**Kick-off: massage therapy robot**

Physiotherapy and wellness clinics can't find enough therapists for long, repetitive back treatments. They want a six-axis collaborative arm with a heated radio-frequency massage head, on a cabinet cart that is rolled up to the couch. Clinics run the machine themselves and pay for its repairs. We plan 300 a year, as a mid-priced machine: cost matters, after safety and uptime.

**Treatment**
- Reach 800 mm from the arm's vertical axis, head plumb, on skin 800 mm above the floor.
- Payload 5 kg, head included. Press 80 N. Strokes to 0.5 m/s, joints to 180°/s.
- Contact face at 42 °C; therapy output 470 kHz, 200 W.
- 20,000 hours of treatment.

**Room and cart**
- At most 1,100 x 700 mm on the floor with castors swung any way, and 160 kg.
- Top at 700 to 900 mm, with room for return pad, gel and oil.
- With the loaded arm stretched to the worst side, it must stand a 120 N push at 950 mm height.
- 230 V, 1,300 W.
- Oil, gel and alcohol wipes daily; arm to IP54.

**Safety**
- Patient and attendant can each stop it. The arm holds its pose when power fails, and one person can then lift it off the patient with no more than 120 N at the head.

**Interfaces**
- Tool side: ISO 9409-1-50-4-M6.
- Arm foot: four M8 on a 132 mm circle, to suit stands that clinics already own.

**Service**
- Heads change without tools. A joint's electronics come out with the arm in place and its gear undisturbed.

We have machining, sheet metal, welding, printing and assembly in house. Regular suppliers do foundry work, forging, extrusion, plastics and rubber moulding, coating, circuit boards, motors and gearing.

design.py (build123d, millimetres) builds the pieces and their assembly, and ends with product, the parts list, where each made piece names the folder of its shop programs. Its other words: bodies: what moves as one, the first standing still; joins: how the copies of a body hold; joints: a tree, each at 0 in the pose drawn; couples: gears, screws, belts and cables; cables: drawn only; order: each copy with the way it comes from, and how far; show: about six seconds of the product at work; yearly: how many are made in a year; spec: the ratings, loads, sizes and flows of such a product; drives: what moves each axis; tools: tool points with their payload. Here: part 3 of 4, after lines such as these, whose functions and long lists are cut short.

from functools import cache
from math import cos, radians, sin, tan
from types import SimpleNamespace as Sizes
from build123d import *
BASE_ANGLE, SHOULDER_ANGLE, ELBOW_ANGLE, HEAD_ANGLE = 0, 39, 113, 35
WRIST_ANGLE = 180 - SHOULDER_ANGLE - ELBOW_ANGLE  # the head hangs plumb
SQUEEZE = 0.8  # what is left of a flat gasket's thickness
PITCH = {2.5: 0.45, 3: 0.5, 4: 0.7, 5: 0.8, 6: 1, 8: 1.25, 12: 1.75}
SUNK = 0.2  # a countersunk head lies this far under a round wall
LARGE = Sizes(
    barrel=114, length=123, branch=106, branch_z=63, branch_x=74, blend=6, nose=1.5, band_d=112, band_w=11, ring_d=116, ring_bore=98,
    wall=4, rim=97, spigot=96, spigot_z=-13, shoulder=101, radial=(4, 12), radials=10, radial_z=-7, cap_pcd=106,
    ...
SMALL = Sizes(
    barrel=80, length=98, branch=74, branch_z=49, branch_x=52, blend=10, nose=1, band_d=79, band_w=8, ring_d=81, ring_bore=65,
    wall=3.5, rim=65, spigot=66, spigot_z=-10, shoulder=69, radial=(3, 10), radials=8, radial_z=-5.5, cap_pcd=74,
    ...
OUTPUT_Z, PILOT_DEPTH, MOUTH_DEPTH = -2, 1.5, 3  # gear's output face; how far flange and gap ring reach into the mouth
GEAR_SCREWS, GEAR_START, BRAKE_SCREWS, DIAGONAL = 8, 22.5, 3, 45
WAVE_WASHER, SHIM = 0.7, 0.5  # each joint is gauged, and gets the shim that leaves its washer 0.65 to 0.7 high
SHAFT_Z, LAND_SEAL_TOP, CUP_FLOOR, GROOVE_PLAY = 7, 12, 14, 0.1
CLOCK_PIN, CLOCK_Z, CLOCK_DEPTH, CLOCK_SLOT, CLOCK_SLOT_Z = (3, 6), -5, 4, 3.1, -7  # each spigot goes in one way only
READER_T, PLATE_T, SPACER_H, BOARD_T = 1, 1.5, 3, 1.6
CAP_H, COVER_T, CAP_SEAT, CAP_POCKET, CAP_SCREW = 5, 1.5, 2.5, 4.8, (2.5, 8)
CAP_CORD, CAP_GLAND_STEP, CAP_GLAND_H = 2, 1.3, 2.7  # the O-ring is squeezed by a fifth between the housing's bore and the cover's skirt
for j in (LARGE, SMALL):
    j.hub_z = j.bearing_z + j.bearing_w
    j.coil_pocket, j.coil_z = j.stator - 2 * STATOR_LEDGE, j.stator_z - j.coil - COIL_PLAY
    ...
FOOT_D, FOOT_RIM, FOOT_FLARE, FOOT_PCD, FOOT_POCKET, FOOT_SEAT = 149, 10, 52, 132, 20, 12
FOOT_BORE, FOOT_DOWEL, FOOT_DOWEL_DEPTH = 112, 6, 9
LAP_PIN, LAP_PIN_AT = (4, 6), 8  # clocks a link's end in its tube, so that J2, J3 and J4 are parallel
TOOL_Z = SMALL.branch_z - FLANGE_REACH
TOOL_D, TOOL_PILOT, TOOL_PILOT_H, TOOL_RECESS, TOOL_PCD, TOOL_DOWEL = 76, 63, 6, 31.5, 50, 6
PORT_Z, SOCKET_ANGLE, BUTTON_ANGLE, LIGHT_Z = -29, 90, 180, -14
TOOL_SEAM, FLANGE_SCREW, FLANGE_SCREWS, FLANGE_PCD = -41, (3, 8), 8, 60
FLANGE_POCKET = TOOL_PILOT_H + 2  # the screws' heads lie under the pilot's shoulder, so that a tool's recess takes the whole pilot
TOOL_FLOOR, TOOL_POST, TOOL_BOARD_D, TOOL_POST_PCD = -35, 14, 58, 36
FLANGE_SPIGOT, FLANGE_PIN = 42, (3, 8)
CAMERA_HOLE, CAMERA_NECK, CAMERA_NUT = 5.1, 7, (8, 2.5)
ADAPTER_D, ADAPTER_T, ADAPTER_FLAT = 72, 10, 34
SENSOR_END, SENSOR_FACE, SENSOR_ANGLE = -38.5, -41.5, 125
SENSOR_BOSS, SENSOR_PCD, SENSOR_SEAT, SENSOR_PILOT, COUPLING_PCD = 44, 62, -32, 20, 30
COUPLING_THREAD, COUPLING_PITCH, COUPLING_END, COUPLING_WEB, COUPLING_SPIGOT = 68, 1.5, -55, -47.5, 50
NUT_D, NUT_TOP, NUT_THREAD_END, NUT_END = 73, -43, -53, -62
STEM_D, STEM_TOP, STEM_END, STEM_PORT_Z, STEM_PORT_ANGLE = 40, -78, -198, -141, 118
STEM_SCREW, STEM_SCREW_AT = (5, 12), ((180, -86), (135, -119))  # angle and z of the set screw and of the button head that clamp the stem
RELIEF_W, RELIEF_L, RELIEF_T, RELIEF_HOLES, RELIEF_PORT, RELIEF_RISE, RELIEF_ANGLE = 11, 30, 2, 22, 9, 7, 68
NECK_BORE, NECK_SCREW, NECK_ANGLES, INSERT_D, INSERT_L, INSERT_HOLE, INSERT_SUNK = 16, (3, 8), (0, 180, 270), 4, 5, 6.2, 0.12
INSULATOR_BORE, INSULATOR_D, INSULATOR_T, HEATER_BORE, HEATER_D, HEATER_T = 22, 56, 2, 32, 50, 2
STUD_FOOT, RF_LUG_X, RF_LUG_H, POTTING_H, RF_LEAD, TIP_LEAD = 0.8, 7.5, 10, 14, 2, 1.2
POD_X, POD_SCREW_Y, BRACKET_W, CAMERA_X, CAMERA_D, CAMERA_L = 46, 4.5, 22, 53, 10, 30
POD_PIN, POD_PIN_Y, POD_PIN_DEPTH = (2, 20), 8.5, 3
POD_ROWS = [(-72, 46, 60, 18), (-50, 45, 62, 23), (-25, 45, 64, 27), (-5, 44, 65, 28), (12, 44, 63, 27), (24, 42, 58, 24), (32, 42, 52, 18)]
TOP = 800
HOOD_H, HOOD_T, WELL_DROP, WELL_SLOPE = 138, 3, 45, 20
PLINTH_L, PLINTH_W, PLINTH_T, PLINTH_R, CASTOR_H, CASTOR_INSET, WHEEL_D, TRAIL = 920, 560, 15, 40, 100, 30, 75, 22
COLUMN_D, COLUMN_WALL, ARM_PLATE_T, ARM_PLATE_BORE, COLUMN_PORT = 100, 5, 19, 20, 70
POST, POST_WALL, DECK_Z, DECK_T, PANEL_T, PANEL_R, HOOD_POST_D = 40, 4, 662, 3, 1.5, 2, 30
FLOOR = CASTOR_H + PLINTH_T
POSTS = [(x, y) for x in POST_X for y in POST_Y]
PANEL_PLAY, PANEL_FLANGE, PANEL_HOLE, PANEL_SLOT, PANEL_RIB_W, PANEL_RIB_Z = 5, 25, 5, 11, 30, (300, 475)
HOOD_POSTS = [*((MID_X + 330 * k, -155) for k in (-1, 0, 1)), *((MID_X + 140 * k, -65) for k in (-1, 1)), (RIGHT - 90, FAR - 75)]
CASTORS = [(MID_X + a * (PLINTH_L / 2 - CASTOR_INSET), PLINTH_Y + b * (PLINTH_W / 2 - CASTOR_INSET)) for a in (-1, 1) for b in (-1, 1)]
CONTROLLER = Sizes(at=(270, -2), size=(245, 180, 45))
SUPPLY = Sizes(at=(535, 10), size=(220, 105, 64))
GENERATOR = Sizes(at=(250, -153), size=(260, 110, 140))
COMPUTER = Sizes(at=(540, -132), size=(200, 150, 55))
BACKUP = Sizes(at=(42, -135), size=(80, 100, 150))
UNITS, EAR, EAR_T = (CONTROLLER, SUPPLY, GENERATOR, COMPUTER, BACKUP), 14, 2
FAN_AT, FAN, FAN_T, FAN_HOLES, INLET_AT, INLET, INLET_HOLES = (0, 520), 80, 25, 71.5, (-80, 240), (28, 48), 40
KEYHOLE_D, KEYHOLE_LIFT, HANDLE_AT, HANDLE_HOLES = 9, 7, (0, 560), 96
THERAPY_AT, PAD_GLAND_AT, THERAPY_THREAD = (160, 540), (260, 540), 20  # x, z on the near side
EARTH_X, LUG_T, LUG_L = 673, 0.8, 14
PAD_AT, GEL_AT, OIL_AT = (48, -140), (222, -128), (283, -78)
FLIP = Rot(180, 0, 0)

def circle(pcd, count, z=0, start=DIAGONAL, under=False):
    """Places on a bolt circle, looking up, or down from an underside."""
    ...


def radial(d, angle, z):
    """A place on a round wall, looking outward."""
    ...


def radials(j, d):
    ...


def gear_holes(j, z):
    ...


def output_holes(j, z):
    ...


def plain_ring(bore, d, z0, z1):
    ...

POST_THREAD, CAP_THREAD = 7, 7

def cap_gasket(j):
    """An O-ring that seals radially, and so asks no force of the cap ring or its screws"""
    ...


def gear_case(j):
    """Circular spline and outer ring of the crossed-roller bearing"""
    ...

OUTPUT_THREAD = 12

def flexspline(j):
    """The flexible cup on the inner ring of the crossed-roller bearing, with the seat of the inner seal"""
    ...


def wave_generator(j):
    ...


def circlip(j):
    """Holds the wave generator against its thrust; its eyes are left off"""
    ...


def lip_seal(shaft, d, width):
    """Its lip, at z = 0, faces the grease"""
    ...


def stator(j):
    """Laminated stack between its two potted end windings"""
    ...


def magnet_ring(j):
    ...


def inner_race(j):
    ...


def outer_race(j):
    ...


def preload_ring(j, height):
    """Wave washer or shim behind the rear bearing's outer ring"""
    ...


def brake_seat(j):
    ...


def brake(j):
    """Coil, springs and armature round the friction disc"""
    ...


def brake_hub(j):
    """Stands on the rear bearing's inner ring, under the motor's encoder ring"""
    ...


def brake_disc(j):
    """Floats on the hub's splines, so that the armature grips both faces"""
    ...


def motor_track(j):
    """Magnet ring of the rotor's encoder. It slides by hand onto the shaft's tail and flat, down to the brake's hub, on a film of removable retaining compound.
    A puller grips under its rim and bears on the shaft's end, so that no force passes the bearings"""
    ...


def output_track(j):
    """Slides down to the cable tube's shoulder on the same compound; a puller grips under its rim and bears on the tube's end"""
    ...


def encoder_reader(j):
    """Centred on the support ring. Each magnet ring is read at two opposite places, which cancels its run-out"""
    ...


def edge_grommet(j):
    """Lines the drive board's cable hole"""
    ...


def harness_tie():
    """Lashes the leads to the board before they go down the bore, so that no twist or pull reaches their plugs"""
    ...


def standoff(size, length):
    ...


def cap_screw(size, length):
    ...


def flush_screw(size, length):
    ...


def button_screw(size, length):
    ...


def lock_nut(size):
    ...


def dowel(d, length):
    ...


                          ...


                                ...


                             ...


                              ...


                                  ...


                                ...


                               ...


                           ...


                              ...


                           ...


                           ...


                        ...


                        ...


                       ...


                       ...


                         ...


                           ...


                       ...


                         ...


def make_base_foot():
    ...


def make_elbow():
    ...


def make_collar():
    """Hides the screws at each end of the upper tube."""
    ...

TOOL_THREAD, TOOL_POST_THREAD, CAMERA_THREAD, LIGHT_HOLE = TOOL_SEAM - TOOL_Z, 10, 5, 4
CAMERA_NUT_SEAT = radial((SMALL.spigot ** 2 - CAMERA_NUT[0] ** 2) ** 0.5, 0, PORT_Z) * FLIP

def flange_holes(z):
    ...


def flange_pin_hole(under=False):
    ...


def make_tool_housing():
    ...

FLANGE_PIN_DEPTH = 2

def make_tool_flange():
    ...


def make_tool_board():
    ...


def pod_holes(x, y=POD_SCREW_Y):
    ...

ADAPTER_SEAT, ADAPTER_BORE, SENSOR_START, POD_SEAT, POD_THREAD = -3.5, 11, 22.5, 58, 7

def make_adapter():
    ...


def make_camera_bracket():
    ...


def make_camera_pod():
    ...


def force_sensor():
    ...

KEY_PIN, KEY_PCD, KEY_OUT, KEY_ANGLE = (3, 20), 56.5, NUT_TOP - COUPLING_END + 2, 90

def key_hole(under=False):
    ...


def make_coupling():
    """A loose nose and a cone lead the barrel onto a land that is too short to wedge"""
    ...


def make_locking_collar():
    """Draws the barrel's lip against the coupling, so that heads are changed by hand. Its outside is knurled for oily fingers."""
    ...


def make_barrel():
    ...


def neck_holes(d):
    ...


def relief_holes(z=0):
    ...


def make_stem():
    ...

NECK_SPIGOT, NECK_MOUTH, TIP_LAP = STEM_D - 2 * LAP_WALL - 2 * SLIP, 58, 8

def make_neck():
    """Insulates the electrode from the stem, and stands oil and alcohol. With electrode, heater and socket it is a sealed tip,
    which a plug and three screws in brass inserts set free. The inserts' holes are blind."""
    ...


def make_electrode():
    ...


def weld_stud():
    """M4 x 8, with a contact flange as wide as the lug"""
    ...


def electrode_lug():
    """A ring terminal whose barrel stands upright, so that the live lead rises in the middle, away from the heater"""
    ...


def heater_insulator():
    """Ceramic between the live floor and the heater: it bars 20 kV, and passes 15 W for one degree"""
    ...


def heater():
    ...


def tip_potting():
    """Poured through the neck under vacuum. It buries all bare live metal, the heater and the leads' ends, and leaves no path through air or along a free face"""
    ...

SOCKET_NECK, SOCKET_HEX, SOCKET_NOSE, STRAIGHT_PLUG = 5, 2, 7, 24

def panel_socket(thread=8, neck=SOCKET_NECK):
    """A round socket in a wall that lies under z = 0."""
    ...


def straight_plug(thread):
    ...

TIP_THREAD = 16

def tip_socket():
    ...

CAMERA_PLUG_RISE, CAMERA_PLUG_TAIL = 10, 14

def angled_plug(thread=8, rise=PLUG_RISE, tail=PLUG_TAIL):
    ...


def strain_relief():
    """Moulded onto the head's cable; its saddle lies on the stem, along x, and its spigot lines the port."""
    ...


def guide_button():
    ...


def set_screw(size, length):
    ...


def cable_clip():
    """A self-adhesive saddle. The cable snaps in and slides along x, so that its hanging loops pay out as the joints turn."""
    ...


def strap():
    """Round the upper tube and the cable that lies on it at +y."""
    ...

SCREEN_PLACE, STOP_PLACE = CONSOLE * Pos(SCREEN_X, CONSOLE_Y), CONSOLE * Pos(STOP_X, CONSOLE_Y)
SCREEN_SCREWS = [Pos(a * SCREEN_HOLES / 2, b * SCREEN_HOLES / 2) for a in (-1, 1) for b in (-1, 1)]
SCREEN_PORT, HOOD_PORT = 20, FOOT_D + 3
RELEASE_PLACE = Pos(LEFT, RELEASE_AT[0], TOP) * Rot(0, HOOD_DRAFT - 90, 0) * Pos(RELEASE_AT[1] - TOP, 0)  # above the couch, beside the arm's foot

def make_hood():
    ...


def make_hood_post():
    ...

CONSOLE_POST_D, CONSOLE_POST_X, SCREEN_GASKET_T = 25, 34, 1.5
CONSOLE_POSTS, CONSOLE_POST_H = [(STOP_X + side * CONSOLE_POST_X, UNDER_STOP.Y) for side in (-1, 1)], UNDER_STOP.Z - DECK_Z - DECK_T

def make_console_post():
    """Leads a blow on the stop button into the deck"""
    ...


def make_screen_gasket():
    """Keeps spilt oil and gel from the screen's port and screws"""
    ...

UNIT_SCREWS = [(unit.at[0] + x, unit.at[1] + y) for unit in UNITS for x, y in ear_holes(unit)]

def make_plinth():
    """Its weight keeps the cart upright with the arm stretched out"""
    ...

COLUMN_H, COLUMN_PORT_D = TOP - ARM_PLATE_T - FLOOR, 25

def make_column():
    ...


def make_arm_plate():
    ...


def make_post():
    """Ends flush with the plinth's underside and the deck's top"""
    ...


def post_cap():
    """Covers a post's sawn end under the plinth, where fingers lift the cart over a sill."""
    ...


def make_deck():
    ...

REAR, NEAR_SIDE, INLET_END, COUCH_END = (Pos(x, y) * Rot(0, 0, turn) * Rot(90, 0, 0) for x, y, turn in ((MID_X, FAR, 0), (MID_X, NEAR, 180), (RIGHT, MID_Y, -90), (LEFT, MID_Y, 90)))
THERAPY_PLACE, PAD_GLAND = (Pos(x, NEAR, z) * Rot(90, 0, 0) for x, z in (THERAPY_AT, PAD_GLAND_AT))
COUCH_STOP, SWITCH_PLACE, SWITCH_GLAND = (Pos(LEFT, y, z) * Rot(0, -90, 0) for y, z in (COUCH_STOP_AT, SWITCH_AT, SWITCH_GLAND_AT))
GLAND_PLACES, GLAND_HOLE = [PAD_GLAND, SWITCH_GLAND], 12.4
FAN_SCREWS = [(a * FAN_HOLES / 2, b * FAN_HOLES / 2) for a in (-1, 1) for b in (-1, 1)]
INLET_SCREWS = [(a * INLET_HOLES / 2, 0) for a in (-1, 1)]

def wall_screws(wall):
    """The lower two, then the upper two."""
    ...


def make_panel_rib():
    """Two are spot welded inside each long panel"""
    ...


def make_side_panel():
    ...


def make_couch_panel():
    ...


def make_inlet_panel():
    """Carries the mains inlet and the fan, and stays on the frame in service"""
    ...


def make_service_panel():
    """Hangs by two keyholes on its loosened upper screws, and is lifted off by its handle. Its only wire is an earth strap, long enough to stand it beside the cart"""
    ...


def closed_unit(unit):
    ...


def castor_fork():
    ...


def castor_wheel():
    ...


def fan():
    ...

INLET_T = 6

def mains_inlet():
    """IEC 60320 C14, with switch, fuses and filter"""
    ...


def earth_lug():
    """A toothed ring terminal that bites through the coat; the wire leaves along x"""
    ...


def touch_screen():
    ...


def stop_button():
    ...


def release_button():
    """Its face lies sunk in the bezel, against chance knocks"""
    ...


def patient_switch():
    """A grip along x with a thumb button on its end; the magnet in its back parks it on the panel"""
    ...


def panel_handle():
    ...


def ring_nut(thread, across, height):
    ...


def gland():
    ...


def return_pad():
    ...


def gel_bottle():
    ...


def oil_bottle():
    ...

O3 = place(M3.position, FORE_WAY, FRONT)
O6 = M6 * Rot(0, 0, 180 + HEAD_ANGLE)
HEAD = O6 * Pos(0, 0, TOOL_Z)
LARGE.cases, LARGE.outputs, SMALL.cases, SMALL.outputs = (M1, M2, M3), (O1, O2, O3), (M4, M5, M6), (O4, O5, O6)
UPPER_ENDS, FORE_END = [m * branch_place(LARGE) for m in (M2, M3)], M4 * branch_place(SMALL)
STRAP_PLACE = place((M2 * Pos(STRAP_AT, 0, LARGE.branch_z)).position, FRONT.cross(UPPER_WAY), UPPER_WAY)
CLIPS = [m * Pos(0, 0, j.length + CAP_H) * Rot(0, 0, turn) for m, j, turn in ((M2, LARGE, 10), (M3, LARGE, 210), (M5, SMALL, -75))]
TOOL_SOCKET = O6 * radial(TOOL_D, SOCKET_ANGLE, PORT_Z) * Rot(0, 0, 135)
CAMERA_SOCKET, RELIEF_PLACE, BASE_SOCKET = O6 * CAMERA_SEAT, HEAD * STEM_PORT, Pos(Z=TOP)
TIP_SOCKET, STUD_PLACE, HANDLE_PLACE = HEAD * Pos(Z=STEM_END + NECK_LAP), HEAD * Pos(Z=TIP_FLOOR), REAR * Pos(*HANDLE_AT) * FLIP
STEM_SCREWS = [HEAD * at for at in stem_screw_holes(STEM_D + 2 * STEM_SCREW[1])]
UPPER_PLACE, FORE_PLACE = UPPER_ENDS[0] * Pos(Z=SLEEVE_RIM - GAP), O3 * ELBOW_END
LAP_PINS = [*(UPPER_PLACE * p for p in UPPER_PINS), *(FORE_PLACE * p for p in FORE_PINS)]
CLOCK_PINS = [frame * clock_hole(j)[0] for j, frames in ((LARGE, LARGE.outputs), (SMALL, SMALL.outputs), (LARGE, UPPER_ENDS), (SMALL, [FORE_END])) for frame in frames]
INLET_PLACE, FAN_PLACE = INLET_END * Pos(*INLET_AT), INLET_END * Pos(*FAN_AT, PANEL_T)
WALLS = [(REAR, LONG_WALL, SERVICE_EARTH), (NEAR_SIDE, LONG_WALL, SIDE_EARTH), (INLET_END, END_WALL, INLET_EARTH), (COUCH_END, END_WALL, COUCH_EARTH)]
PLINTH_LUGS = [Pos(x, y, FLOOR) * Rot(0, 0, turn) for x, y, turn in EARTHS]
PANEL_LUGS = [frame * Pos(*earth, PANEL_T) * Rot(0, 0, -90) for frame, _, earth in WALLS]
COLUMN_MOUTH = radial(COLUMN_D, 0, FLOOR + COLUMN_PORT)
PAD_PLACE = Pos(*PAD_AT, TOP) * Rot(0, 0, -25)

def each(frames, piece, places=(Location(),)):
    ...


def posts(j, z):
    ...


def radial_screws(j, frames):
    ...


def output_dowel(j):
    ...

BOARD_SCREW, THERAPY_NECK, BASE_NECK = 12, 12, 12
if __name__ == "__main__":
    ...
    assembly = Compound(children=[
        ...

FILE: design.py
        *each(LARGE.cases, cap_screw(LARGE.post, BOARD_SCREW), posts(LARGE, LARGE.board_z + BOARD_T)),  # Large board screw
        *each(LARGE.cases, cap_gasket(LARGE), [Pos(Z=LARGE.gland_z + CAP_CORD / 2)]),  # Large cap gasket
        *each(LARGE.cases, make_large_cover(), [Pos(Z=LARGE.length)]),  # Large cover
        *each(LARGE.cases, make_large_cap_ring(), [Pos(Z=LARGE.length)]),  # Large cap ring
        *each(LARGE.cases, cap_screw(*CAP_SCREW), circle(LARGE.cap_pcd, 4, LARGE.length + CAP_SEAT)),  # Large cap screw
        *radial_screws(LARGE, LARGE.outputs),  # Large joint screw
        *each(LARGE.outputs, make_large_band()),  # Large band
        *each(SMALL.cases, make_small_housing()),  # Small housing
        *each(SMALL.cases, stator(SMALL)),  # Small stator
        *each(SMALL.cases, lip_seal(SMALL.journal, SMALL.seal, SMALL.seal_w), [Pos(Z=SMALL.web_z)]),  # Small lip seal
        *each(SMALL.outputs, lip_seal(SMALL.land, SMALL.land_seal, SMALL.seal_w), [Pos(Z=LAND_SEAL_TOP) * FLIP]),  # Small inner seal
        *each(SMALL.cases, make_small_rotor_shaft()),  # Small rotor shaft
        *each(SMALL.cases, magnet_ring(SMALL)),  # Small rotor
        *each(SMALL.cases, inner_race(SMALL), [Pos(Z=SMALL.bearing_z), Pos(Z=SMALL.rear_z)]),  # Small bearing inner ring
        *each(SMALL.cases, outer_race(SMALL), [Pos(Z=SMALL.bearing_z), Pos(Z=SMALL.rear_z)]),  # Small bearing outer ring
        *each(SMALL.cases, preload_ring(SMALL, WAVE_WASHER), [Pos(Z=SMALL.tail_z)]),  # Small wave washer
        *each(SMALL.cases, preload_ring(SMALL, SHIM), [Pos(Z=SMALL.tail_z + WAVE_WASHER)]),  # Small preload shim
        *each(SMALL.cases, make_small_bearing_carrier()),  # Small bearing carrier
        *each(SMALL.cases, standoff(SMALL.post, SMALL.reader_z - SMALL.brake_z), posts(SMALL, SMALL.brake_z)),  # Small standoff
        *each(SMALL.cases, gear_case(SMALL)),  # Small circular spline
        *each(SMALL.outputs, flexspline(SMALL)),  # Small flexspline
        *each(SMALL.cases, wave_generator(SMALL)),  # Small wave generator
        *each(SMALL.cases, circlip(SMALL)),  # Small circlip
        *each(SMALL.cases, cap_screw(*SMALL.gear_screw), gear_holes(SMALL, SMALL.gear_flange_z)),  # Small gear screw
        *each(SMALL.cases, make_small_gap_ring()),  # Small gap ring
        *each(SMALL.outputs, dowel(*output_dowel(SMALL)), [Pos(SMALL.out_pcd / 2, 0, SMALL.flange_z + 2)]),  # Small dowel
        *each(SMALL.outputs, make_small_output_flange()),  # Small output flange
        *each(SMALL.outputs, cap_screw(*SMALL.out_screw), output_holes(SMALL, SMALL.flange_z)),  # Small output screw
        *each(SMALL.outputs, make_small_cable_tube()),  # Small cable tube
        *each(SMALL.cases, brake(SMALL)),  # Small brake
        *each(SMALL.cases, brake_disc(SMALL)),  # Small brake disc
        *each(SMALL.cases, brake_hub(SMALL)),  # Small brake hub
        *each(SMALL.cases, cap_screw(*SMALL.brake_screw), circle(SMALL.brake_pcd, BRAKE_SCREWS, brake_seat(SMALL))),  # Small brake screw
        *each(SMALL.cases, motor_track(SMALL)),  # Small motor encoder ring
        *each(SMALL.outputs, output_track(SMALL)),  # Small output encoder ring
        *each(SMALL.cases, encoder_reader(SMALL), [Pos(Z=SMALL.reader_z)]),  # Small encoder reader
        *each(SMALL.cases, make_small_carrier_plate(), [Pos(Z=SMALL.plate_z)]),  # Small carrier plate
        *each(SMALL.cases, make_small_support_ring(), [Pos(Z=SMALL.plate_z)]),  # Small support ring
        *each(SMALL.cases, plain_ring(SMALL.post + 0.2, SMALL.post + 2, 0, SPACER_H), posts(SMALL, SMALL.plate_z + PLATE_T)),  # Small spacer
        *each(SMALL.cases, make_small_drive_board(), [Pos(Z=SMALL.board_z)]),  # Small drive board
        *each(SMALL.cases, edge_grommet(SMALL), [Pos(Z=SMALL.board_z)]),  # Small board grommet
        *each(SMALL.cases, harness_tie(), [Pos(SMALL.tie_x, 0, SMALL.board_z)]),  # Small harness tie
        *each(SMALL.cases, cap_screw(SMALL.post, BOARD_SCREW), posts(SMALL, SMALL.board_z + BOARD_T)),  # Small board screw
        *each(SMALL.cases, cap_gasket(SMALL), [Pos(Z=SMALL.gland_z + CAP_CORD / 2)]),  # Small cap gasket
        *each(SMALL.cases, make_small_cover(), [Pos(Z=SMALL.length)]),  # Small cover
        *each(SMALL.cases, make_small_cap_ring(), [Pos(Z=SMALL.length)]),  # Small cap ring
        *each(SMALL.cases, cap_screw(*CAP_SCREW), circle(SMALL.cap_pcd, 4, SMALL.length + CAP_SEAT)),  # Small cap screw
        *radial_screws(SMALL, SMALL.outputs),  # Small joint screw
        *each(SMALL.outputs, make_small_band()),  # Small band
        Pos(0, 0, TOP) * make_base_foot(),  # Base foot-1
        *each(circle(FOOT_PCD, 4, TOP + FOOT_SEAT), cap_screw(8, 30)),  # Foot bolt
        *each(circle(FOOT_PCD, 2, TOP - 10, 0), dowel(FOOT_DOWEL, 16)),  # Foot dowel
        *each(UPPER_ENDS, make_upper_sleeve()),  # Upper sleeve
        UPPER_PLACE * make_upper_tube(),  # Upper tube-1
        *radial_screws(LARGE, UPPER_ENDS),  # Upper tube screw
        *each(UPPER_ENDS, make_collar()),  # Collar
        O3 * make_elbow(),  # Elbow-1
        FORE_PLACE * make_forearm_tube(),  # Forearm tube-1
        FORE_END * make_forearm_sleeve(),  # Forearm sleeve-1
        *radial_screws(SMALL, [FORE_END]),  # Forearm screw
        FORE_END * make_small_band(),  # Small band-4
        *each(LAP_PINS, dowel(*LAP_PIN), [Pos(Z=-LAP_PIN[1] - SUNK)]),  # Lap pin
        *each(CLOCK_PINS, dowel(*CLOCK_PIN), [Pos(Z=-CLOCK_DEPTH)]),  # Spigot pin
        O6 * make_tool_housing(),  # Tool housing-1
        O6 * make_tool_flange(),  # Tool flange-1
        O6 * flange_pin_hole()[0] * Pos(Z=-FLANGE_PIN_DEPTH) * dowel(*FLANGE_PIN),  # Flange pin-1
        *each([O6], button_screw(*FLANGE_SCREW), flange_holes(TOOL_Z + FLANGE_POCKET)),  # Flange screw
        O6 * Pos(Z=-SMALL.band_w) * make_small_band(),  # Light ring-1
        *each([O6], standoff(2.5, TOOL_POST), circle(TOOL_POST_PCD, 2, TOOL_FLOOR, 0)),  # Tool standoff
        O6 * Pos(Z=TOOL_FLOOR + TOOL_POST) * make_tool_board(),  # Tool board-1
        *each([O6], cap_screw(2.5, 6), circle(TOOL_POST_PCD, 2, TOOL_FLOOR + TOOL_POST + BOARD_T, 0)),  # Tool board screw
        O6 * radial(TOOL_D, BUTTON_ANGLE, PORT_Z) * guide_button(),  # Guide button-1
        CAMERA_SOCKET * panel_socket(CAMERA_THREAD, CAMERA_NECK),  # Camera socket-1
        O6 * CAMERA_NUT_SEAT * ring_nut(CAMERA_THREAD, *CAMERA_NUT),  # Camera socket nut-1
        CAMERA_SOCKET * angled_plug(CAMERA_THREAD, CAMERA_PLUG_RISE, CAMERA_PLUG_TAIL),  # Camera plug-1
        TOOL_SOCKET * panel_socket(),  # M8 socket-1
        TOOL_SOCKET * angled_plug(),  # M8 plug-1
        THERAPY_PLACE * panel_socket(THERAPY_THREAD, THERAPY_NECK),  # Therapy socket-1
        THERAPY_PLACE * Pos(Z=-PANEL_T) * FLIP * ring_nut(THERAPY_THREAD, 24, 5),  # Therapy socket nut-1
        THERAPY_PLACE * straight_plug(THERAPY_THREAD),  # Therapy plug-1
        BASE_SOCKET * panel_socket(ARM_PLATE_BORE, BASE_NECK),  # Base socket-1
        BASE_SOCKET * straight_plug(ARM_PLATE_BORE),  # Base plug-1
        HEAD * Pos(0, TOOL_PCD / 2, -7) * dowel(TOOL_DOWEL, 12),  # Tool dowel-1
        HEAD * make_adapter(),  # Adapter-1
        *each([HEAD], cap_screw(6, 12), circle(TOOL_PCD, 4, ADAPTER_SEAT, under=True)),  # Adapter screw
        HEAD * make_camera_bracket(),  # Camera bracket-1
        HEAD * make_camera_pod(),  # Camera pod-1
        HEAD * Pos(CAMERA_X, 0, POD_ROWS[0][0]) * dowel(CAMERA_D, CAMERA_L),  # Camera-1
        *each([HEAD], cap_screw(3, 30), pod_holes(POD_SEAT)),  # Pod screw
        *each([HEAD], dowel(*POD_PIN), pod_holes(ADAPTER_FLAT - POD_PIN_DEPTH, POD_PIN_Y)),  # Pod pin
        HEAD * force_sensor(),  # Force sensor-1
        *each([HEAD], cap_screw(4, 30), circle(SENSOR_PCD, 4, SENSOR_SEAT, SENSOR_START, under=True)),  # Sensor screw
        HEAD * make_coupling(),  # Coupling-1
        HEAD * key_hole()[0] * Pos(Z=-KEY_OUT) * dowel(*KEY_PIN),  # Coupling pin-1
        *each([HEAD], cap_screw(5, 12), circle(COUPLING_PCD, 4, COUPLING_WEB, under=True)),  # Coupling screw
        HEAD * make_locking_collar(),  # Locking collar-1
        HEAD * make_barrel(),  # Barrel-1
        STEM_SCREWS[0] * set_screw(*STEM_SCREW),  # Stem set screw-1
        STEM_SCREWS[1] * button_screw(*STEM_SCREW),  # Stem clamp screw-1
        HEAD * make_stem(),  # Stem-1
        RELIEF_PLACE * strain_relief(),  # Strain relief-1
        *each([RELIEF_PLACE], button_screw(3, 6), relief_holes(RELIEF_T)),  # Relief screw
        HEAD * make_neck(),  # Neck-1
        *each([HEAD], plain_ring(NECK_SCREW[0], INSERT_D, -INSERT_L, 0), neck_holes(NECK_SPIGOT - 2 * INSERT_SUNK)),  # Neck insert
        *each([HEAD], flush_screw(*NECK_SCREW), neck_holes(STEM_D - 2 * SUNK)),  # Neck screw
        TIP_SOCKET * tip_socket(),  # Tip socket-1
        TIP_SOCKET * straight_plug(TIP_THREAD),  # Tip plug-1
        HEAD * make_electrode(),  # Electrode-1
        STUD_PLACE * heater_insulator(),  # Heater insulator-1
        STUD_PLACE * heater(),  # Heater-1
        STUD_PLACE * tip_potting(),  # Tip potting-1
        STUD_PLACE * weld_stud(),  # Electrode stud-1
        STUD_PLACE * Pos(Z=STUD_FOOT) * electrode_lug(),  # Electrode lug-1
        STUD_PLACE * Pos(Z=STUD_FOOT + LUG_T) * lock_nut(4),  # Electrode nut-1
        PAD_PLACE * return_pad(),  # Return pad-1
        Pos(*GEL_AT, TOP) * gel_bottle(),  # Gel bottle-1
        Pos(*OIL_AT, TOP) * oil_bottle(),  # Oil bottle-1
        *each(CLIPS, cable_clip()),  # Cable clip
        STRAP_PLACE * strap(),  # Strap-1
        Pos(Z=CASTOR_H) * make_plinth(),  # Plinth-1
        Pos(Z=FLOOR) * make_column(),  # Column-1
        Pos(Z=TOP - ARM_PLATE_T) * make_arm_plate(),  # Arm plate-1
        *each([Pos(x, y, CASTOR_H) for x, y in POSTS], make_post()),  # Post
        *each([Pos(x, y, CASTOR_H) for x, y in POSTS], post_cap()),  # Post cap
        Pos(Z=DECK_Z) * make_deck(),  # Deck-1
        *each([Pos(x, y) for x, y in CASTORS], castor_fork()),  # Castor fork
        *each([Pos(x + TRAIL, y, WHEEL_D / 2) * Rot(90, 0, 0) for x, y in CASTORS], castor_wheel()),  # Castor wheel
        Pos(*CONTROLLER.at, FLOOR) * closed_unit(CONTROLLER),  # Controller-1
        Pos(*SUPPLY.at, FLOOR) * closed_unit(SUPPLY),  # Power supply-1
        Pos(*GENERATOR.at, FLOOR) * closed_unit(GENERATOR),  # Therapy generator-1
        Pos(*COMPUTER.at, FLOOR) * closed_unit(COMPUTER),  # Computer-1
        Pos(*BACKUP.at, FLOOR) * closed_unit(BACKUP),  # Backup supply-1
        *each([Pos(x, y, FLOOR + EAR_T) for x, y in UNIT_SCREWS], cap_screw(5, 12)),  # Unit screw
        Location() * make_hood(),  # Hood-1
        *each([Pos(x, y, DECK_Z + DECK_T) for x, y in HOOD_POSTS], make_hood_post()),  # Hood post
        *each([Pos(x, y, DECK_Z + DECK_T) for x, y in CONSOLE_POSTS], make_console_post()),  # Console post
        *each([Pos(x, y, DECK_Z) * FLIP for x, y in HOOD_POSTS + CONSOLE_POSTS], cap_screw(6, 20)),  # Hood screw
        SCREEN_PLACE * make_screen_gasket(),  # Screen gasket-1
        SCREEN_PLACE * Pos(Z=SQUEEZE * SCREEN_GASKET_T) * touch_screen(),  # Touch screen-1
        *each([SCREEN_PLACE * Pos(Z=-HOOD_T) * FLIP], cap_screw(4, 12), SCREEN_SCREWS),  # Screen screw
        *each([STOP_PLACE, COUCH_STOP], stop_button()),  # Stop button
        RELEASE_PLACE * release_button(),  # Release button-1
        SWITCH_PLACE * patient_switch(),  # Patient switch-1
        *each([STOP_PLACE * Pos(Z=-HOOD_T), COUCH_STOP * Pos(Z=-PANEL_T), RELEASE_PLACE * Pos(Z=-HOOD_T)], ring_nut(22, 28, 6), [FLIP]),  # Stop button nut
        NEAR_SIDE * make_side_panel(),  # Side panel-1
        COUCH_END * make_couch_panel(),  # Couch panel-1
        INLET_END * make_inlet_panel(),  # Inlet panel-1
        REAR * make_service_panel(),  # Service panel-1
        *each([REAR, NEAR_SIDE], make_panel_rib(), [Pos(0, z, PANEL_T) for z in PANEL_RIB_Z]),  # Panel rib
        HANDLE_PLACE * panel_handle(),  # Panel handle-1
        *each([HANDLE_PLACE], button_screw(4, 8), circle(HANDLE_HOLES, 2, -PANEL_T, 0, under=True)),  # Handle screw
        *each([frame * at * FLIP for frame, wall, _ in WALLS for at in wall_screws(wall)], button_screw(4, 8)),  # Panel screw
        *each(GLAND_PLACES, gland()),  # Cable gland
        *each(GLAND_PLACES, ring_nut(12, 15, 4), [Pos(Z=-PANEL_T) * FLIP]),  # Gland nut
        FAN_PLACE * fan(),  # Fan-1
        *each([FAN_PLACE * Pos(x, y, -PANEL_T) * FLIP for x, y in FAN_SCREWS], button_screw(4, 35)),  # Fan screw
        *each([FAN_PLACE * Pos(x, y, FAN_T) for x, y in FAN_SCREWS], lock_nut(4)),  # Fan nut
        INLET_PLACE * mains_inlet(),  # Mains inlet-1
        *each([INLET_PLACE * Pos(x, y, -INLET_T) * FLIP for x, y in INLET_SCREWS], button_screw(3, 12)),  # Inlet screw
        *each([INLET_PLACE * Pos(x, y, PANEL_T) for x, y in INLET_SCREWS], lock_nut(3)),  # Inlet nut
        *each(PLINTH_LUGS + PANEL_LUGS, earth_lug()),  # Earth lug
        *each([p * Pos(Z=LUG_T) for p in PLINTH_LUGS] + [p * Pos(Z=-PANEL_T) * FLIP for p in PANEL_LUGS], button_screw(4, 8)),  # Earth screw
        *each(PANEL_LUGS, lock_nut(4), [Pos(Z=LUG_T)]),  # Earth nut
        COLUMN_MOUTH * plain_ring(COLUMN_PORT_D - 4, COLUMN_PORT_D + 0.5, -8, 1),  # Column grommet-1
        Pos(Z=TOP) * plain_ring(FOOT_D, HOOD_PORT, -HOOD_T, 0),  # Caulk bead-1
    ])


# ================================================================ parts list
def made(name, material, finish, **more):
    return {name: {"folder": name.lower().replace(" ", "_"), "material": material, "finish": finish, **more}}


def bought(name, what, finish, material, grams, **more):
    return {name: {"bought": what, "finish": finish, "material": material, "grams": grams, **more}}


def standard(name, kind, sizes):
    return {name: {"bought": f"{kind}{sizes[0]:g}x{sizes[1]:g}"}}


def point(frame, x=0, y=0, z=0):
    return [round(v, 3) for v in (frame * Pos(x, y, z)).position]


def way(frame, x=0, y=0, z=0):
    return [round(v, 6) for v in ((frame * Pos(x, y, z)).position - frame.position).normalized()]


def threads(places, size, depth, male=False, pitch=None):
    return [{"male": male, "d": size, "pitch": pitch or PITCH[size], "from": point(p), "to": point(p, z=-depth)} for p in places]


def standoff_piece(name, size, length):
    ends = threads([Pos(Z=length)], size, POST_THREAD) + threads([Location()], size, 4 * size - 1, male=True)
    return bought(name, f"brass hexagon standoff M{size} x {length}, male and female", "brass", "brass", round(length * size / 18, 1), threads=ends)


def connector(name, what, thread, pitch, neck, material, grams):
    """A round panel socket, and the plug whose ring screws onto its nose."""
    nose = ([Pos(Z=SOCKET_NOSE)], thread, SOCKET_NOSE - SOCKET_HEX)
    ends = threads(*nose, True, pitch) + (threads([Location()], thread, neck, True, pitch) if neck else [])
    return {**bought(f"{name} socket", f"panel socket {what}", "stainless steel" if material == "brass" else "black plastic", material, grams[0], threads=ends),
            **bought(f"{name} plug", f"plug {what}", "black plastic", "PBT-GF30", grams[1], threads=threads(*nose, False, pitch))}


ALU, CAST, MILD, WHITE, WHITE_RUBBER = "aluminium 6061-T6", "aluminium A356", "mild steel S235", "white paint", "#f0f0ec rubber"
CAP, FLUSH, BUTTON, PIN = "ISO4762 M", "ISO10642 M", "ISO7380 M", "ISO2338 "
# The large module is sized for J2, which holds the level arm with head and full payload within its rating. Each drive limits its motor's current to what its gear bears.
# Shimmed, the wave washers press harder than the wave generators thrust at peak torque.
LARGE.catalogue = Sizes(name="Large", gear="size 25, high-torque series (87 Nm at 2000 rpm, mean load 140 Nm, peak 217 Nm)", ratio=120, gear_grams=(820, 480, 200),
                        motor="80 mm, 48 V 640 W, 1.7 Nm, peak 3.7 Nm, 3600 rpm", motor_grams=(480, 285), bearing="6805",
                        washer="four waves, 200 N, 1.3 mm free", brake="2 Nm 24 V 9 W", brake_grams=(280, 25, 12), rated=140, peak=200)
SMALL.catalogue = Sizes(name="Small", gear="size 14", ratio=100, gear_grams=(340, 140, 40), motor="50 mm, 48 V 63 W, 0.2 Nm, peak 0.5 Nm", motor_grams=(135, 35), bearing="6803",
                        washer="three waves, 58 N, 1.1 mm free", brake="0.3 Nm 24 V 4 W", brake_grams=(80, 5, 7), rated=10, peak=28)

def module_pieces(j):
    c = j.catalogue
    gear, motor, stopper = f"strain wave reducer {c.gear}, {c.ratio}:1, hollow, with crossed-roller output bearing", f"frameless servo motor {c.motor}", f"spring-applied holding brake {c.brake}"
    pieces = {
        **made("housing", CAST, WHITE), **made("rotor shaft", "steel C45", "blackened steel"), **made("bearing carrier", ALU, "aluminium"),
        **made("output flange", "steel C45", "blackened steel"), **made("cable tube", ALU, "aluminium"), **made("gap ring", "PTFE", "white plastic"),
        **made("carrier plate", "aluminium 5052-H32", "aluminium"), **made("support ring", "acetal (POM)", "black plastic"), **made("drive board", "FR4", "green plastic"),
        **standard("cap gasket", "ORING ", (j.o_ring, CAP_CORD)), **made("cover", "ABS", "white plastic"), **made("cap ring", "ABS", "#c8401e plastic"), **made("band", "silicone", WHITE_RUBBER),
        **bought("stator", motor, "copper", "steel", c.motor_grams[0]), **bought("rotor", motor, "steel", "steel", c.motor_grams[1]),
        **bought("circular spline", gear, "steel", "steel", c.gear_grams[0]), **bought("wave generator", gear, "steel", "steel", c.gear_grams[2]),
        **bought("flexspline", gear, "steel", "steel", c.gear_grams[1], threads=threads(output_holes(j, OUTPUT_Z), j.out_screw[0], OUTPUT_THREAD)),
        **bought("brake", stopper, "blackened steel", "steel", c.brake_grams[0]), **bought("brake disc", stopper, "steel", "steel", c.brake_grams[1]),
        **bought("brake hub", f"splined hub, {j.journal} mm bore with a flat, for a holding brake", "steel", "steel", c.brake_grams[2]),
        **bought("circlip", f"circlip DIN 471 {j.journal} x {j.clip_t}", "blackened steel", "spring steel", round(j.journal * j.clip_t / 18, 1), flexible=True),
        **bought("lip seal", f"radial shaft seal {j.journal}x{j.seal}x{j.seal_w} NBR", "black rubber", "rubber NBR", 2),
        **bought("inner seal", f"radial shaft seal {j.land}x{j.land_seal}x{j.seal_w} NBR", "black rubber", "rubber NBR", 1.5),
        **bought("board grommet", f"rubber grommet for a {j.board_hole} mm hole", "black rubber", "rubber", 0.3),
        **bought("harness tie", "nylon cable tie 2.4 mm", "black plastic", "PA6", 0.2),
        **bought("wave washer", f"wave spring washer for a {j.bearing_d} mm bearing seat, {c.washer}, {WAVE_WASHER} fitted", "steel", "spring steel", round(j.bearing_d / 40, 1)),
        **bought("preload shim", f"steel shim for a {j.bearing_d} mm bearing seat, chosen from 0.2 to 1.05 thick in steps of 0.05", "steel", "steel", round(j.bearing_d / 35, 1)),
        **bought("motor encoder ring", f"magnetic encoder ring {j.track_d} mm on its slip-on hub, {j.journal} H7 bore with a flat", "dark grey plastic", "steel", j.track_d - 12),
        **bought("output encoder ring", f"magnetic encoder ring {j.inner_track_d} mm on its slip-on hub, {j.track_seat} H7 bore", "dark grey plastic", "steel", j.inner_track_d // 5),
        # the encoder's maker cuts this board to the carrier plate's outline; its small parts are left off
        **bought("encoder reader", f"dual magnetic encoder read head for {j.track_d} and {j.inner_track_d} mm rings, two sensors each, 19 and 17 bit, 3.3 V", "green plastic", "FR4", j.board_d // 9),
        **bought("spacer", f"brass spacer M{j.post} x {SPACER_H}", "brass", "brass", 0.3), **standoff_piece("standoff", j.post, j.reader_z - j.brake_z),
        "bearing inner ring": {"bought": f"BEARING {c.bearing}"}, "bearing outer ring": {"bought": f"BEARING {c.bearing}"},
        **standard("gear screw", CAP, j.gear_screw), **standard("output screw", CAP, j.out_screw), **standard("brake screw", CAP, j.brake_screw),
        **standard("board screw", CAP, (j.post, BOARD_SCREW)), **standard("cap screw", CAP, CAP_SCREW), **standard("joint screw", FLUSH, j.radial), **standard("dowel", PIN, output_dowel(j))}
    return {f"{c.name} {name}": piece | ({"folder": f"{c.name.lower()}_{piece['folder']}"} if "folder" in piece else {}) for name, piece in pieces.items()}


CASTOR = "locking swivel castor 75 mm, M12 stem, 70 kg"
PATIENT_PINS = "all plastic, touch-proof, keyed, one pin of 1.5 kV 3 A in a sleeve of its own with 12 mm of creepage to five of 30 V"
PIECES = {
    **module_pieces(LARGE), **module_pieces(SMALL),
    **made("Base foot", CAST, WHITE), **made("Upper sleeve", ALU, "aluminium"), **made("Upper tube", ALU, WHITE), **made("Collar", "silicone", "#7d8791 rubber"),
    **made("Elbow", CAST, WHITE), **made("Forearm tube", ALU, WHITE), **made("Forearm sleeve", ALU, WHITE), **made("Tool flange", ALU, "aluminium"),
    **made("Light ring", "silicone", "clear", folder="small_band"), **made("Tool board", "FR4", "green plastic"), **made("Tool housing", ALU, "aluminium"),
    **made("Adapter", ALU, "aluminium"), **made("Camera bracket", ALU, "aluminium"), **made("Camera pod", "PA12", "white plastic"),
    **made("Coupling", ALU, "aluminium", threads=threads([Pos(Z=SENSOR_FACE)], COUPLING_THREAD, SENSOR_FACE - COUPLING_END, True, COUPLING_PITCH)),
    **made("Locking collar", ALU, "aluminium", threads=threads([Pos(Z=NUT_TOP)], COUPLING_THREAD, NUT_TOP - NUT_THREAD_END, False, COUPLING_PITCH)),
    **made("Barrel", ALU, "aluminium"), **made("Stem", ALU, "aluminium"), **made("Neck", "PET", "white plastic"), **made("Electrode", "stainless steel 316", "stainless steel"),
    **made("Plinth", MILD, "light grey paint"), **made("Column", MILD, "light grey paint"), **made("Arm plate", MILD, "light grey paint"),
    **made("Post", MILD, "light grey paint"), **made("Deck", MILD, "light grey paint"), **made("Hood", "ABS", "white plastic"), **made("Hood post", "ABS", "white plastic"),
    **made("Side panel", "steel DC01", WHITE), **made("Service panel", "steel DC01", WHITE), **made("Console post", "ABS", "white plastic"),
    **made("Couch panel", "steel DC01", WHITE), **made("Inlet panel", "steel DC01", WHITE), **made("Panel rib", "steel DC01", WHITE),
    **made("Screen gasket", "rubber NBR", "black rubber"),
    **standard("Lap pin", PIN, LAP_PIN), **standard("Spigot pin", PIN, CLOCK_PIN), **standard("Flange pin", PIN, FLANGE_PIN), **standard("Pod pin", PIN, POD_PIN),
    **standard("Flange screw", BUTTON, FLANGE_SCREW), **standard("Neck screw", FLUSH, NECK_SCREW), **standard("Relief screw", BUTTON, (3, 6)), **standard("Handle screw", BUTTON, (4, 8)),
    **standard("Foot bolt", CAP, (8, 30)), **standard("Foot dowel", PIN, (FOOT_DOWEL, 16)), **standard("Upper tube screw", FLUSH, LARGE.radial),
    **standard("Forearm screw", FLUSH, SMALL.radial), **standard("Tool board screw", CAP, (2.5, 6)), **standard("Tool dowel", PIN, (TOOL_DOWEL, 12)),
    **standard("Adapter screw", CAP, (6, 12)), **standard("Pod screw", CAP, (3, 30)), **standard("Sensor screw", CAP, (4, 30)), **standard("Coupling screw", CAP, (5, 12)),
    **standard("Stem set screw", "ISO4026 M", STEM_SCREW), **standard("Stem clamp screw", BUTTON, STEM_SCREW), **standard("Neck insert", "INSERT M", (NECK_SCREW[0], INSERT_L)),
    **standard("Unit screw", CAP, (5, 12)), **standard("Hood screw", CAP, (6, 20)), **standard("Screen screw", CAP, (4, 12)),
    **standard("Panel screw", BUTTON, (4, 8)), **standard("Fan screw", BUTTON, (4, 35)), **standard("Inlet screw", BUTTON, (3, 12)), **standard("Earth screw", BUTTON, (4, 8)),
    "Fan nut": {"bought": "ISO10511 M4"}, "Inlet nut": {"bought": "ISO10511 M3"}, "Earth nut": {"bought": "ISO10511 M4"}, **standard("Coupling pin", PIN, KEY_PIN),
    **bought("Earth lug", "toothed earth ring terminal M4, 1.5 mm2", "zinc steel", "brass", 1),
    **bought("Post cap", f"ribbed end cap for square tube {POST} x {POST} x {POST_WALL}", "grey plastic", "LDPE", 7),
    **bought("Column grommet", "rubber sleeve grommet 21 x 25", "black rubber", "rubber", 1.5),
    **bought("Caulk bead", "white oil-proof polyurethane caulk, gunned in", WHITE_RUBBER, "polyurethane rubber", 2.5),
    **standoff_piece("Tool standoff", 2.5, TOOL_POST),
    **bought("Guide button", "sealed push button M8 x 1, 24 V", "stainless steel", "steel", 4, threads=threads([Location()], 8, 8, True, 1)),
    **connector("Camera", "M5, 4 pins, 30 V 1 A, keyed toward a corner of the socket's hexagon", CAMERA_THREAD, 0.5, CAMERA_NECK, "brass", (2, 3)),
    "Camera socket nut": {"bought": "ISO4035 M5x0.5"},
    **connector("Base", "M20, 2 pins of 30 A and 4 of 5 A, 60 V, keyed", ARM_PLATE_BORE, 1, BASE_NECK, "brass", (30, 25)),
    **connector("Therapy", f"M20, {PATIENT_PINS}", THERAPY_THREAD, 1, THERAPY_NECK, "PBT-GF30", (12, 15)),
    **connector("Tip", f"M16, {PATIENT_PINS}", TIP_THREAD, 1, 0, "PBT-GF30", (6, 9)),
    **bought("Therapy socket nut", "panel nut M20 x 1", "black plastic", "PA6", 2, threads=threads([Pos(Z=5)], THERAPY_THREAD, 5, False, 1)),
    **bought("Strain relief", "insulating strain relief with a saddle flange, moulded onto the 6 mm handpiece cable", "black plastic", "PA6", 4),
    **bought("Electrode stud", "weld stud M4 x 8 with a 9 mm contact flange, A4", "stainless steel", "stainless steel 316", 1, threads=threads([Pos(Z=8)], 4, 8 - STUD_FOOT, True)),
    **bought("Electrode lug", "toothed ring terminal M4, bent 90 degrees, 0.5 mm2", "zinc steel", "brass", 1), "Electrode nut": {"bought": "ISO10511 M4"},
    **bought("M8 socket", "M8 panel socket, 4 pins, 30 V 3 A, keyed", "stainless steel", "brass", 5, threads=threads([Location(), Pos(Z=7)], 8, 5, True, 1)),
    **bought("M8 plug", "M8 angled plug, 4 pins, 30 V 3 A, keyed", "black plastic", "TPU", 8, threads=threads([Pos(Z=7)], 8, 5, False, 1)),
    **bought("Camera", "time-of-flight depth camera, 8 x 8 zones, 10 mm, CAN FD, 24 V 1 W", "black plastic", "aluminium", 8),
    **bought("Force sensor", "six-axis force and torque sensor 500 N 18 Nm, overload 54 Nm, 24 V", "aluminium", "aluminium", 280,
             threads=threads(circle(COUPLING_PCD, 4, SENSOR_FACE, under=True), 5, 8)),
    **bought("Heater", "screened ring foil heater 24 V 15 W with thermistor, thermostat and thermal fuse; foil and leads tested at 4 kV", "orange plastic", "polyimide", 6),
    **bought("Heater insulator", f"alumina insulating washer {INSULATOR_BORE} x {INSULATOR_D} x {INSULATOR_T}", "white plastic", "ceramic", 16),
    **bought("Tip potting", "polyurethane potting compound, 20 kV/mm, poured", "black rubber", "polyurethane rubber", 42),
    **bought("Cable clip", "self-adhesive cable clip for 6 mm", "white plastic", "PA6", 5),
    **bought("Strap", "hook-and-loop webbing strap 28 mm", "black fabric", "fabric", 10),
    **bought("Return pad", "cushioned return electrode pad", "#141c38 plastic", "PVC", 150),
    **bought("Gel bottle", "bottle of contact gel 100 ml", "white plastic", "HDPE", 110, prop=True),
    **bought("Oil bottle", "pump bottle of massage oil 400 ml", "clear", "PET", 200),
    **bought("Castor fork", CASTOR, "zinc steel", "steel", 300, threads=threads([Pos(Z=FLOOR)], 12, PLINTH_T, True)), **bought("Castor wheel", CASTOR, "grey plastic", "PA6", 120),
    **bought("Controller", "arm controller 48 V with two-channel off-delay safety relay, drive contactor, 15 A electronic breaker, brake chopper, and fused 48 and 24 V outputs",
             "dark grey paint", "steel", 2500),
    **bought("Backup supply", "enclosed DC backup supply 48 V 10 A, 2 Ah NiMH, with charger, fuse and mains-failure contact", "dark grey paint", "steel", 2000),
    **bought("Power supply", "enclosed medical power supply 230 V to 48 V 1000 W", "aluminium", "aluminium", 1900),
    **bought("Therapy generator", "radio-frequency therapy generator 470 kHz 200 W, 230 V, isolated output, with 24 V heater supply", "light grey paint", "steel", 4500),
    **bought("Computer", "fanless computer 48 V 40 W", "black paint", "aluminium", 1500),
    **bought("Touch screen", "touch screen 7 inch 12 V 6 W, VESA 75", "black plastic", "ABS", 550, threads=threads([p * FLIP for p in SCREEN_SCREWS], 4, 9)),
    **bought("Stop button", "emergency stop button 22 mm, latching, two channels", "red plastic", "PA6", 45, threads=threads([Location()], 22, 14, True, 1)),
    **bought("Stop button nut", "panel nut M22 x 1", "black plastic", "PA6", 3, threads=threads([Pos(Z=6)], 22, 6, False, 1)),
    **bought("Release button", "guarded push button 22 mm, momentary, 24 V 3 A", "yellow plastic", "PA6", 30, threads=threads([Location()], 22, 14, True, 1)),
    **bought("Patient switch", "hand-held stop switch, latching, two channels, with a magnet in its back and a coiled cord of 3 m", "red plastic", "ABS", 80),
    **bought("Panel handle", "bow handle 96 mm, M4", "black plastic", "PA6-GF30", 20, threads=threads(circle(HANDLE_HOLES, 2, 0, 0, under=True), 4, 10)),
    "Cable gland": {"bought": "GLAND M12"},
    **bought("Gland nut", "gland lock nut M12 x 1.5", "grey plastic", "PA6", 1, threads=threads([Pos(Z=4)], 12, 4, False, 1.5)),
    **bought("Fan", "fan 80 mm 48 V 3 W", "black plastic", "PBT-GF30", 90),
    **bought("Mains inlet", "IEC C14 mains inlet 250 V 10 A with two-pole switch, two T8A fuses and filter", "black plastic", "PA6", 90),
}


# ================================================================ bodies, joints and drives
def copies(name, count, first=1):
    return [f"{name}-{k}" for k in range(first, first + count)]


LINKS = ["cart", "shoulder", "upper arm", "forearm", "wrist 1", "wrist 2", "head"]
# each axis: its angle from the middle of its travel as drawn, and its travel to each side; within these the controller keeps the arm clear of itself and the cart
TRAVEL = [(BASE_ANGLE, 160), (SHOULDER_ANGLE - 90, 175), (ELBOW_ANGLE, 160), (-WRIST_ANGLE, 160), (90, 160), (HEAD_ANGLE, 160)]
SPEED = 180


class Module:
    """One of the six joints. J1 and J2 turn their housings, the others their outputs."""

    def __init__(self, n):
        self.n, self.j, self.name = n, (LARGE, SMALL)[n // 3], f"J{n + 1}"
        self.case, self.output = self.j.cases[n % 3], self.j.outputs[n % 3]
        self.case_body, self.output_body = (LINKS[n + 1], LINKS[n]) if n < 2 else (LINKS[n], LINKS[n + 1])
        self.rotor, self.pin = f"{self.name} rotor", f"Spigot pin-{n + 1}"

    def all(self, name, count):
        return copies(f"{self.j.catalogue.name} {name}", count, self.n % 3 * count + 1)

    def __call__(self, name):
        return self.all(name, 1)[0]


MODULES = [Module(n) for n in range(6)]
BODIES = {link: [] for link in LINKS}
JOINS, JOINTS, COUPLES, DRIVES = [], [], [], []
for m, (drawn, half) in zip(MODULES, TRAVEL):
    BODIES[m.case_body] += [
        *map(m, ("housing", "stator", "lip seal", "wave washer", "preload shim", "bearing carrier", "circular spline", "gap ring", "brake", "encoder reader", "carrier plate",
                 "support ring", "drive board", "board grommet", "harness tie", "cap gasket", "cover", "cap ring")),
        *m.all("bearing outer ring", 2), *m.all("standoff", 4), *m.all("gear screw", GEAR_SCREWS), *m.all("brake screw", BRAKE_SCREWS),
        *m.all("spacer", 4), *m.all("board screw", 4), *m.all("cap screw", 4)]
    BODIES[m.output_body] += [*map(m, ("flexspline", "inner seal", "dowel", "output flange", "cable tube", "output encoder ring", "band")), m.pin,
                              *m.all("output screw", m.j.outs), *m.all("joint screw", m.j.radials)]
    BODIES[m.rotor] = [*map(m, ("rotor shaft", "rotor", "wave generator", "circlip", "brake hub", "brake disc", "motor encoder ring")), *m.all("bearing inner ring", 2)]
    JOINS += [[m(a), m(b), how] for a, b, how in (
        ("stator", "housing", "glue"), ("lip seal", "housing", "press"), ("gap ring", "housing", "press"), ("support ring", "carrier plate", "press"),
        ("rotor", "rotor shaft", "glue"), ("motor encoder ring", "rotor shaft", "glue"), ("inner seal", "flexspline", "press"),
        ("cable tube", "output flange", "glue"), ("output encoder ring", "cable tube", "glue"), ("dowel", "flexspline", "press"), ("harness tie", "drive board", "tie"))]
    JOINS += [[m.pin, m("output flange"), "press"], *([ring, m("rotor shaft"), "press"] for ring in m.all("bearing inner ring", 2))]
    hinge = {"type": "hinge", "at": point(m.case), "axis": way(m.case, z=1)}
    JOINTS += [{"name": m.name, "on": LINKS[m.n], "moves": LINKS[m.n + 1], "range": [-half - drawn, half - drawn], **hinge},
               {"name": m.rotor, "on": m.case_body, "moves": m.rotor, **hinge}]
    COUPLES.append({"follows": m.rotor, "drive": m.name, "ratio": m.j.catalogue.ratio * (1 if m.n < 2 else -1), "between": [m("wave generator"), m("flexspline")], "unit": True})
    DRIVES.append({"joint": m.name, "by": [m("stator"), m("rotor")], "rated": m.j.catalogue.rated, "peak": m.j.catalogue.peak, "speed": SPEED, "brake": True})

BODIES["upper arm"] += ["Upper tube-1", "Strap-1", *copies("Upper sleeve", 2), *copies("Upper tube screw", 2 * LARGE.radials), *copies("Collar", 2), *copies("Cable clip", 2),
                        *copies("Lap pin", 2), *copies("Spigot pin", 2, 7)]
BODIES["forearm"] += ["Elbow-1", "Forearm tube-1", "Forearm sleeve-1", "Small band-4", *copies("Forearm screw", SMALL.radials), *copies("Lap pin", 2, 3), "Spigot pin-9"]
BODIES["wrist 1"] += ["Cable clip-3"]
BODIES["head"] += [
    *(f"{name}-1" for name in ("Tool flange", "Light ring", "Tool board", "Guide button", "Tool housing", "Tool dowel", "Adapter", "Camera bracket", "Camera pod", "Camera",
                               "Force sensor", "Coupling", "Coupling pin", "Locking collar", "Barrel", "Stem", "Neck", "Electrode", "Heater", "Heater insulator", "Tip potting",
                               "M8 socket", "M8 plug", "Camera socket", "Camera plug", "Tip socket", "Tip plug", "Strain relief", "Flange pin",
                               "Electrode stud", "Electrode lug", "Electrode nut", "Camera socket nut", "Stem set screw", "Stem clamp screw")),
    *copies("Flange screw", FLANGE_SCREWS), *copies("Neck screw", len(NECK_ANGLES)), *copies("Neck insert", len(NECK_ANGLES)),
    *(c for name in ("Tool standoff", "Tool board screw", "Pod screw", "Pod pin", "Relief screw") for c in copies(name, 2)),
    *(c for name in ("Adapter screw", "Sensor screw", "Coupling screw") for c in copies(name, 4))]
for k, (x, y) in enumerate(CASTORS, 1):
    BODIES[f"wheel {k}"] = [f"Castor wheel-{k}"]
    JOINTS.append({"name": f"wheel {k}", "type": "hinge", "on": "cart", "moves": f"wheel {k}", "at": [x + TRAIL, y, WHEEL_D / 2], "axis": [0, 1, 0],
                   "holds_by": [f"Castor fork-{k}", f"Castor wheel-{k}"]})
HOOD_FEET = copies("Hood post", len(HOOD_POSTS)) + copies("Console post", len(CONSOLE_POSTS))
SLEEVES = [*copies("Upper sleeve", 2), "Forearm sleeve-1"]
JOINS += [
    # MIG fillet welds
    ["Column-1", "Plinth-1", "weld"], ["Arm plate-1", "Column-1", "weld"], ["Deck-1", "Column-1", "weld"],
    *([post, plate, "weld"] for post in copies("Post", 4) for plate in ("Plinth-1", "Deck-1")),
    # spot welds, 50 apart
    *([rib, panel, "weld"] for k, panel in enumerate(("Service panel-1", "Side panel-1")) for rib in copies("Panel rib", 2, 2 * k + 1)),
    # capacitor-discharge stud weld
    ["Electrode stud-1", "Electrode-1", "weld"],
    # epoxy in lapped seats; solvent cement on the hood
    *([sleeve, "Upper tube-1", "glue"] for sleeve in copies("Upper sleeve", 2)), ["Elbow-1", "Forearm tube-1", "glue"], ["Forearm sleeve-1", "Forearm tube-1", "glue"],
    ["Tip socket-1", "Neck-1", "glue"], ["Electrode-1", "Neck-1", "glue"], ["Camera-1", "Camera pod-1", "glue"],
    *([post, "Hood-1", "glue"] for post in HOOD_FEET), ["Caulk bead-1", "Hood-1", "glue"], ["Caulk bead-1", "Arm plate-1", "glue"],
    *([clip, MODULES[n]("cover"), "glue"] for clip, n in zip(copies("Cable clip", 3), (1, 2, 4))),
    *([pin, "Arm plate-1", "press"] for pin in copies("Foot dowel", 2)), ["Tool dowel-1", "Adapter-1", "press"], ["Coupling pin-1", "Coupling-1", "press"],
    *([pin, sleeve, "press"] for pin, sleeve in zip(copies("Spigot pin", 3, 7), SLEEVES)), *([pin, "Camera bracket-1", "press"] for pin in copies("Pod pin", 2)),
    *([pin, end, "press"] for pin, end in zip(copies("Lap pin", 4), [*SLEEVES[:2], "Elbow-1", SLEEVES[2]])),
    ["Flange pin-1", "Tool housing-1", "press"], ["Column grommet-1", "Column-1", "press"], ["Patient switch-1", "Couch panel-1", "magnet"],
    *([cap, post, "press"] for cap, post in zip(copies("Post cap", 4), copies("Post", 4))),
    # heat-conducting epoxy on both faces of the ceramic; the potting bonds as it cures
    ["Heater insulator-1", "Electrode-1", "glue"], ["Heater-1", "Heater insulator-1", "glue"], ["Tip potting-1", "Electrode-1", "glue"],
    # knurled inserts, pressed in hot
    *([insert, "Neck-1", "press"] for insert in copies("Neck insert", len(NECK_ANGLES))),
    # bands and collars are stretched on by 2 % and hold by their own spring
    *([m("band"), seat, "press"] for m, seat in zip(MODULES, ("Base foot-1", "Large housing-1", "Elbow-1", "Small housing-2", "Small housing-3", "Tool housing-1"))),
    ["Small band-4", "Small housing-1", "press"], ["Light ring-1", "Tool housing-1", "press"], ["Collar-1", "Large housing-2", "press"], ["Collar-2", "Large housing-3", "press"],
    # the strap closes on itself by hook and loop
    ["Strap-1", "Upper tube-1", "tie"], *([thing, "Hood-1", "rests"] for thing in ("Return pad-1", "Gel bottle-1", "Oil bottle-1"))]


# ================================================================ order of assembly
WORLD = Location()


def put(names, frame=WORLD, travel=40):
    """A step along the frame's z: from above, or from below if the travel is negative."""
    return {"put": [names] if isinstance(names, str) else names, "from": way(frame, z=travel), "travel": abs(travel)}


def group(name, first, *steps):
    return {"group": name, "steps": [{"put": [first]}, *steps]}


def stretched_on(name):
    return {"put": [name], "in_place": "opened"}


def screw_circle(j, frame, screws, band_name):
    return [*(put(screw, frame * at, 20) for screw, at in zip(screws, radials(j, j.branch))), stretched_on(band_name)]


def joint_screws(m):
    return screw_circle(m.j, m.output, m.all("joint screw", m.j.radials), m("band"))


def module_steps(m):
    far = m.j.length + 20
    front, rear = ([a, b] for a, b in zip(m.all("bearing inner ring", 2), m.all("bearing outer ring", 2)))
    by_cap, by_mouth = (lambda names: put(names, m.case, far)), (lambda names: put(names, m.case, -far))
    return [
        group(f"{m.name} shaft", m("rotor shaft"), by_cap(m("rotor")), by_mouth(front), by_cap(rear)),
        # the dowel is pressed in on the bench, with an anvil under the floor of the open cup
        {"group": f"{m.name} gear", "steps": [{"put": [m("flexspline"), m("circular spline")]}, by_mouth(m("dowel"))]},
        group(f"{m.name} flange", m("output flange"), put(m.pin, CLOCK_PINS[m.n], 10)),
        group(f"{m.name} plate", m("carrier plate"), by_cap(m("support ring"))),
        group(f"{m.name} board", m("drive board"), stretched_on(m("board grommet")), {"put": [m("harness tie")], "in_place": "threaded"}),
        group(m.name, m("housing"), by_cap(m("stator")), by_cap(f"@{m.name} shaft"), by_cap(m("wave washer")), by_cap(m("preload shim")),
              by_cap(m("bearing carrier")), by_cap(m.all("standoff", 4)),
              by_mouth(m("lip seal")), by_mouth(m("wave generator")), stretched_on(m("circlip")), by_mouth(f"@{m.name} gear"),
              by_mouth(m.all("gear screw", GEAR_SCREWS)), by_mouth(m("inner seal")),
              by_mouth(m("gap ring")), by_mouth(f"@{m.name} flange"), by_mouth(m.all("output screw", m.j.outs)), by_mouth(m("cable tube")),
              by_cap(m("brake hub")), by_cap([m("brake"), m("brake disc")]), by_cap(m.all("brake screw", BRAKE_SCREWS)), by_cap(m("motor encoder ring")), by_cap(m("output encoder ring")),
              by_cap(m("encoder reader")), by_cap(f"@{m.name} plate"), by_cap(m.all("spacer", 4)), by_cap(f"@{m.name} board"), by_cap(m.all("board screw", 4)))]


def link_pins(laps, spigots):
    """A link's lap pins go in while the epoxy is wet."""
    return [*(put(f"Lap pin-{k}", LAP_PINS[k - 1], 10) for k in laps), *(put(f"Spigot pin-{k}", CLOCK_PINS[k - 1], 10) for k in spigots)]


def onto_plinth(names, x, y):
    """In through the open frame, over the units, and down."""
    return {"put": names, "path": [[0, 0, 170], [x, y, 0]]}


def panel_steps(k, name, *fittings):
    """A panel gets its fittings and its earth lug on the bench, and goes straight onto its posts."""
    frame, lug, n = WALLS[k][0], PANEL_LUGS[k], len(PLINTH_LUGS) + k + 1
    return [group(name.lower(), f"{name}-1", *fittings, put(f"Earth screw-{n}", lug, -20), put(f"Earth lug-{n}", lug, 60), put(f"Earth nut-{k + 1}", lug, 60)),
            put(f"@{name.lower()}", frame, -200), put(copies("Panel screw", 4, 4 * k + 1), frame, -40)]


def cap_steps(m):
    return [put(names, m.case, 12) for names in (m("cap gasket"), m("cover"), m("cap ring"), m.all("cap screw", 4))]


def round_neck(name):
    return [put(copy, HEAD * at, 20) for copy, at in zip(copies(name, len(NECK_ANGLES)), neck_holes(STEM_D))]


J1, J2, J3, J4, J5, J6 = MODULES
POD_WAY = HEAD * Rot(0, 90, 0)
# Screws of arm and head that join metal to metal go in with medium thread locker, which also seals the gear screws' holes against the grease.
# Locker cracks plastics: the screws of cap rings, boards, camera pod, strain relief and neck go in dry.
ORDER = [
    {"put": ["Plinth-1"]}, put("Column-1"), put(copies("Post", 4)), put("Deck-1", travel=150), put("Arm plate-1"), put(copies("Post cap", 4), travel=-30),
    *(put([f"Castor fork-{k}", f"Castor wheel-{k}"], travel=-30) for k in range(1, 5)),
    put(["Controller-1", "Power supply-1"], REAR, -300), put(["Therapy generator-1", "Computer-1", "Backup supply-1"], REAR, 300),
    onto_plinth(copies("Unit screw", len(UNIT_SCREWS))[:-4], 0, 500), onto_plinth(copies("Unit screw", len(UNIT_SCREWS))[-4:], 0, -300),
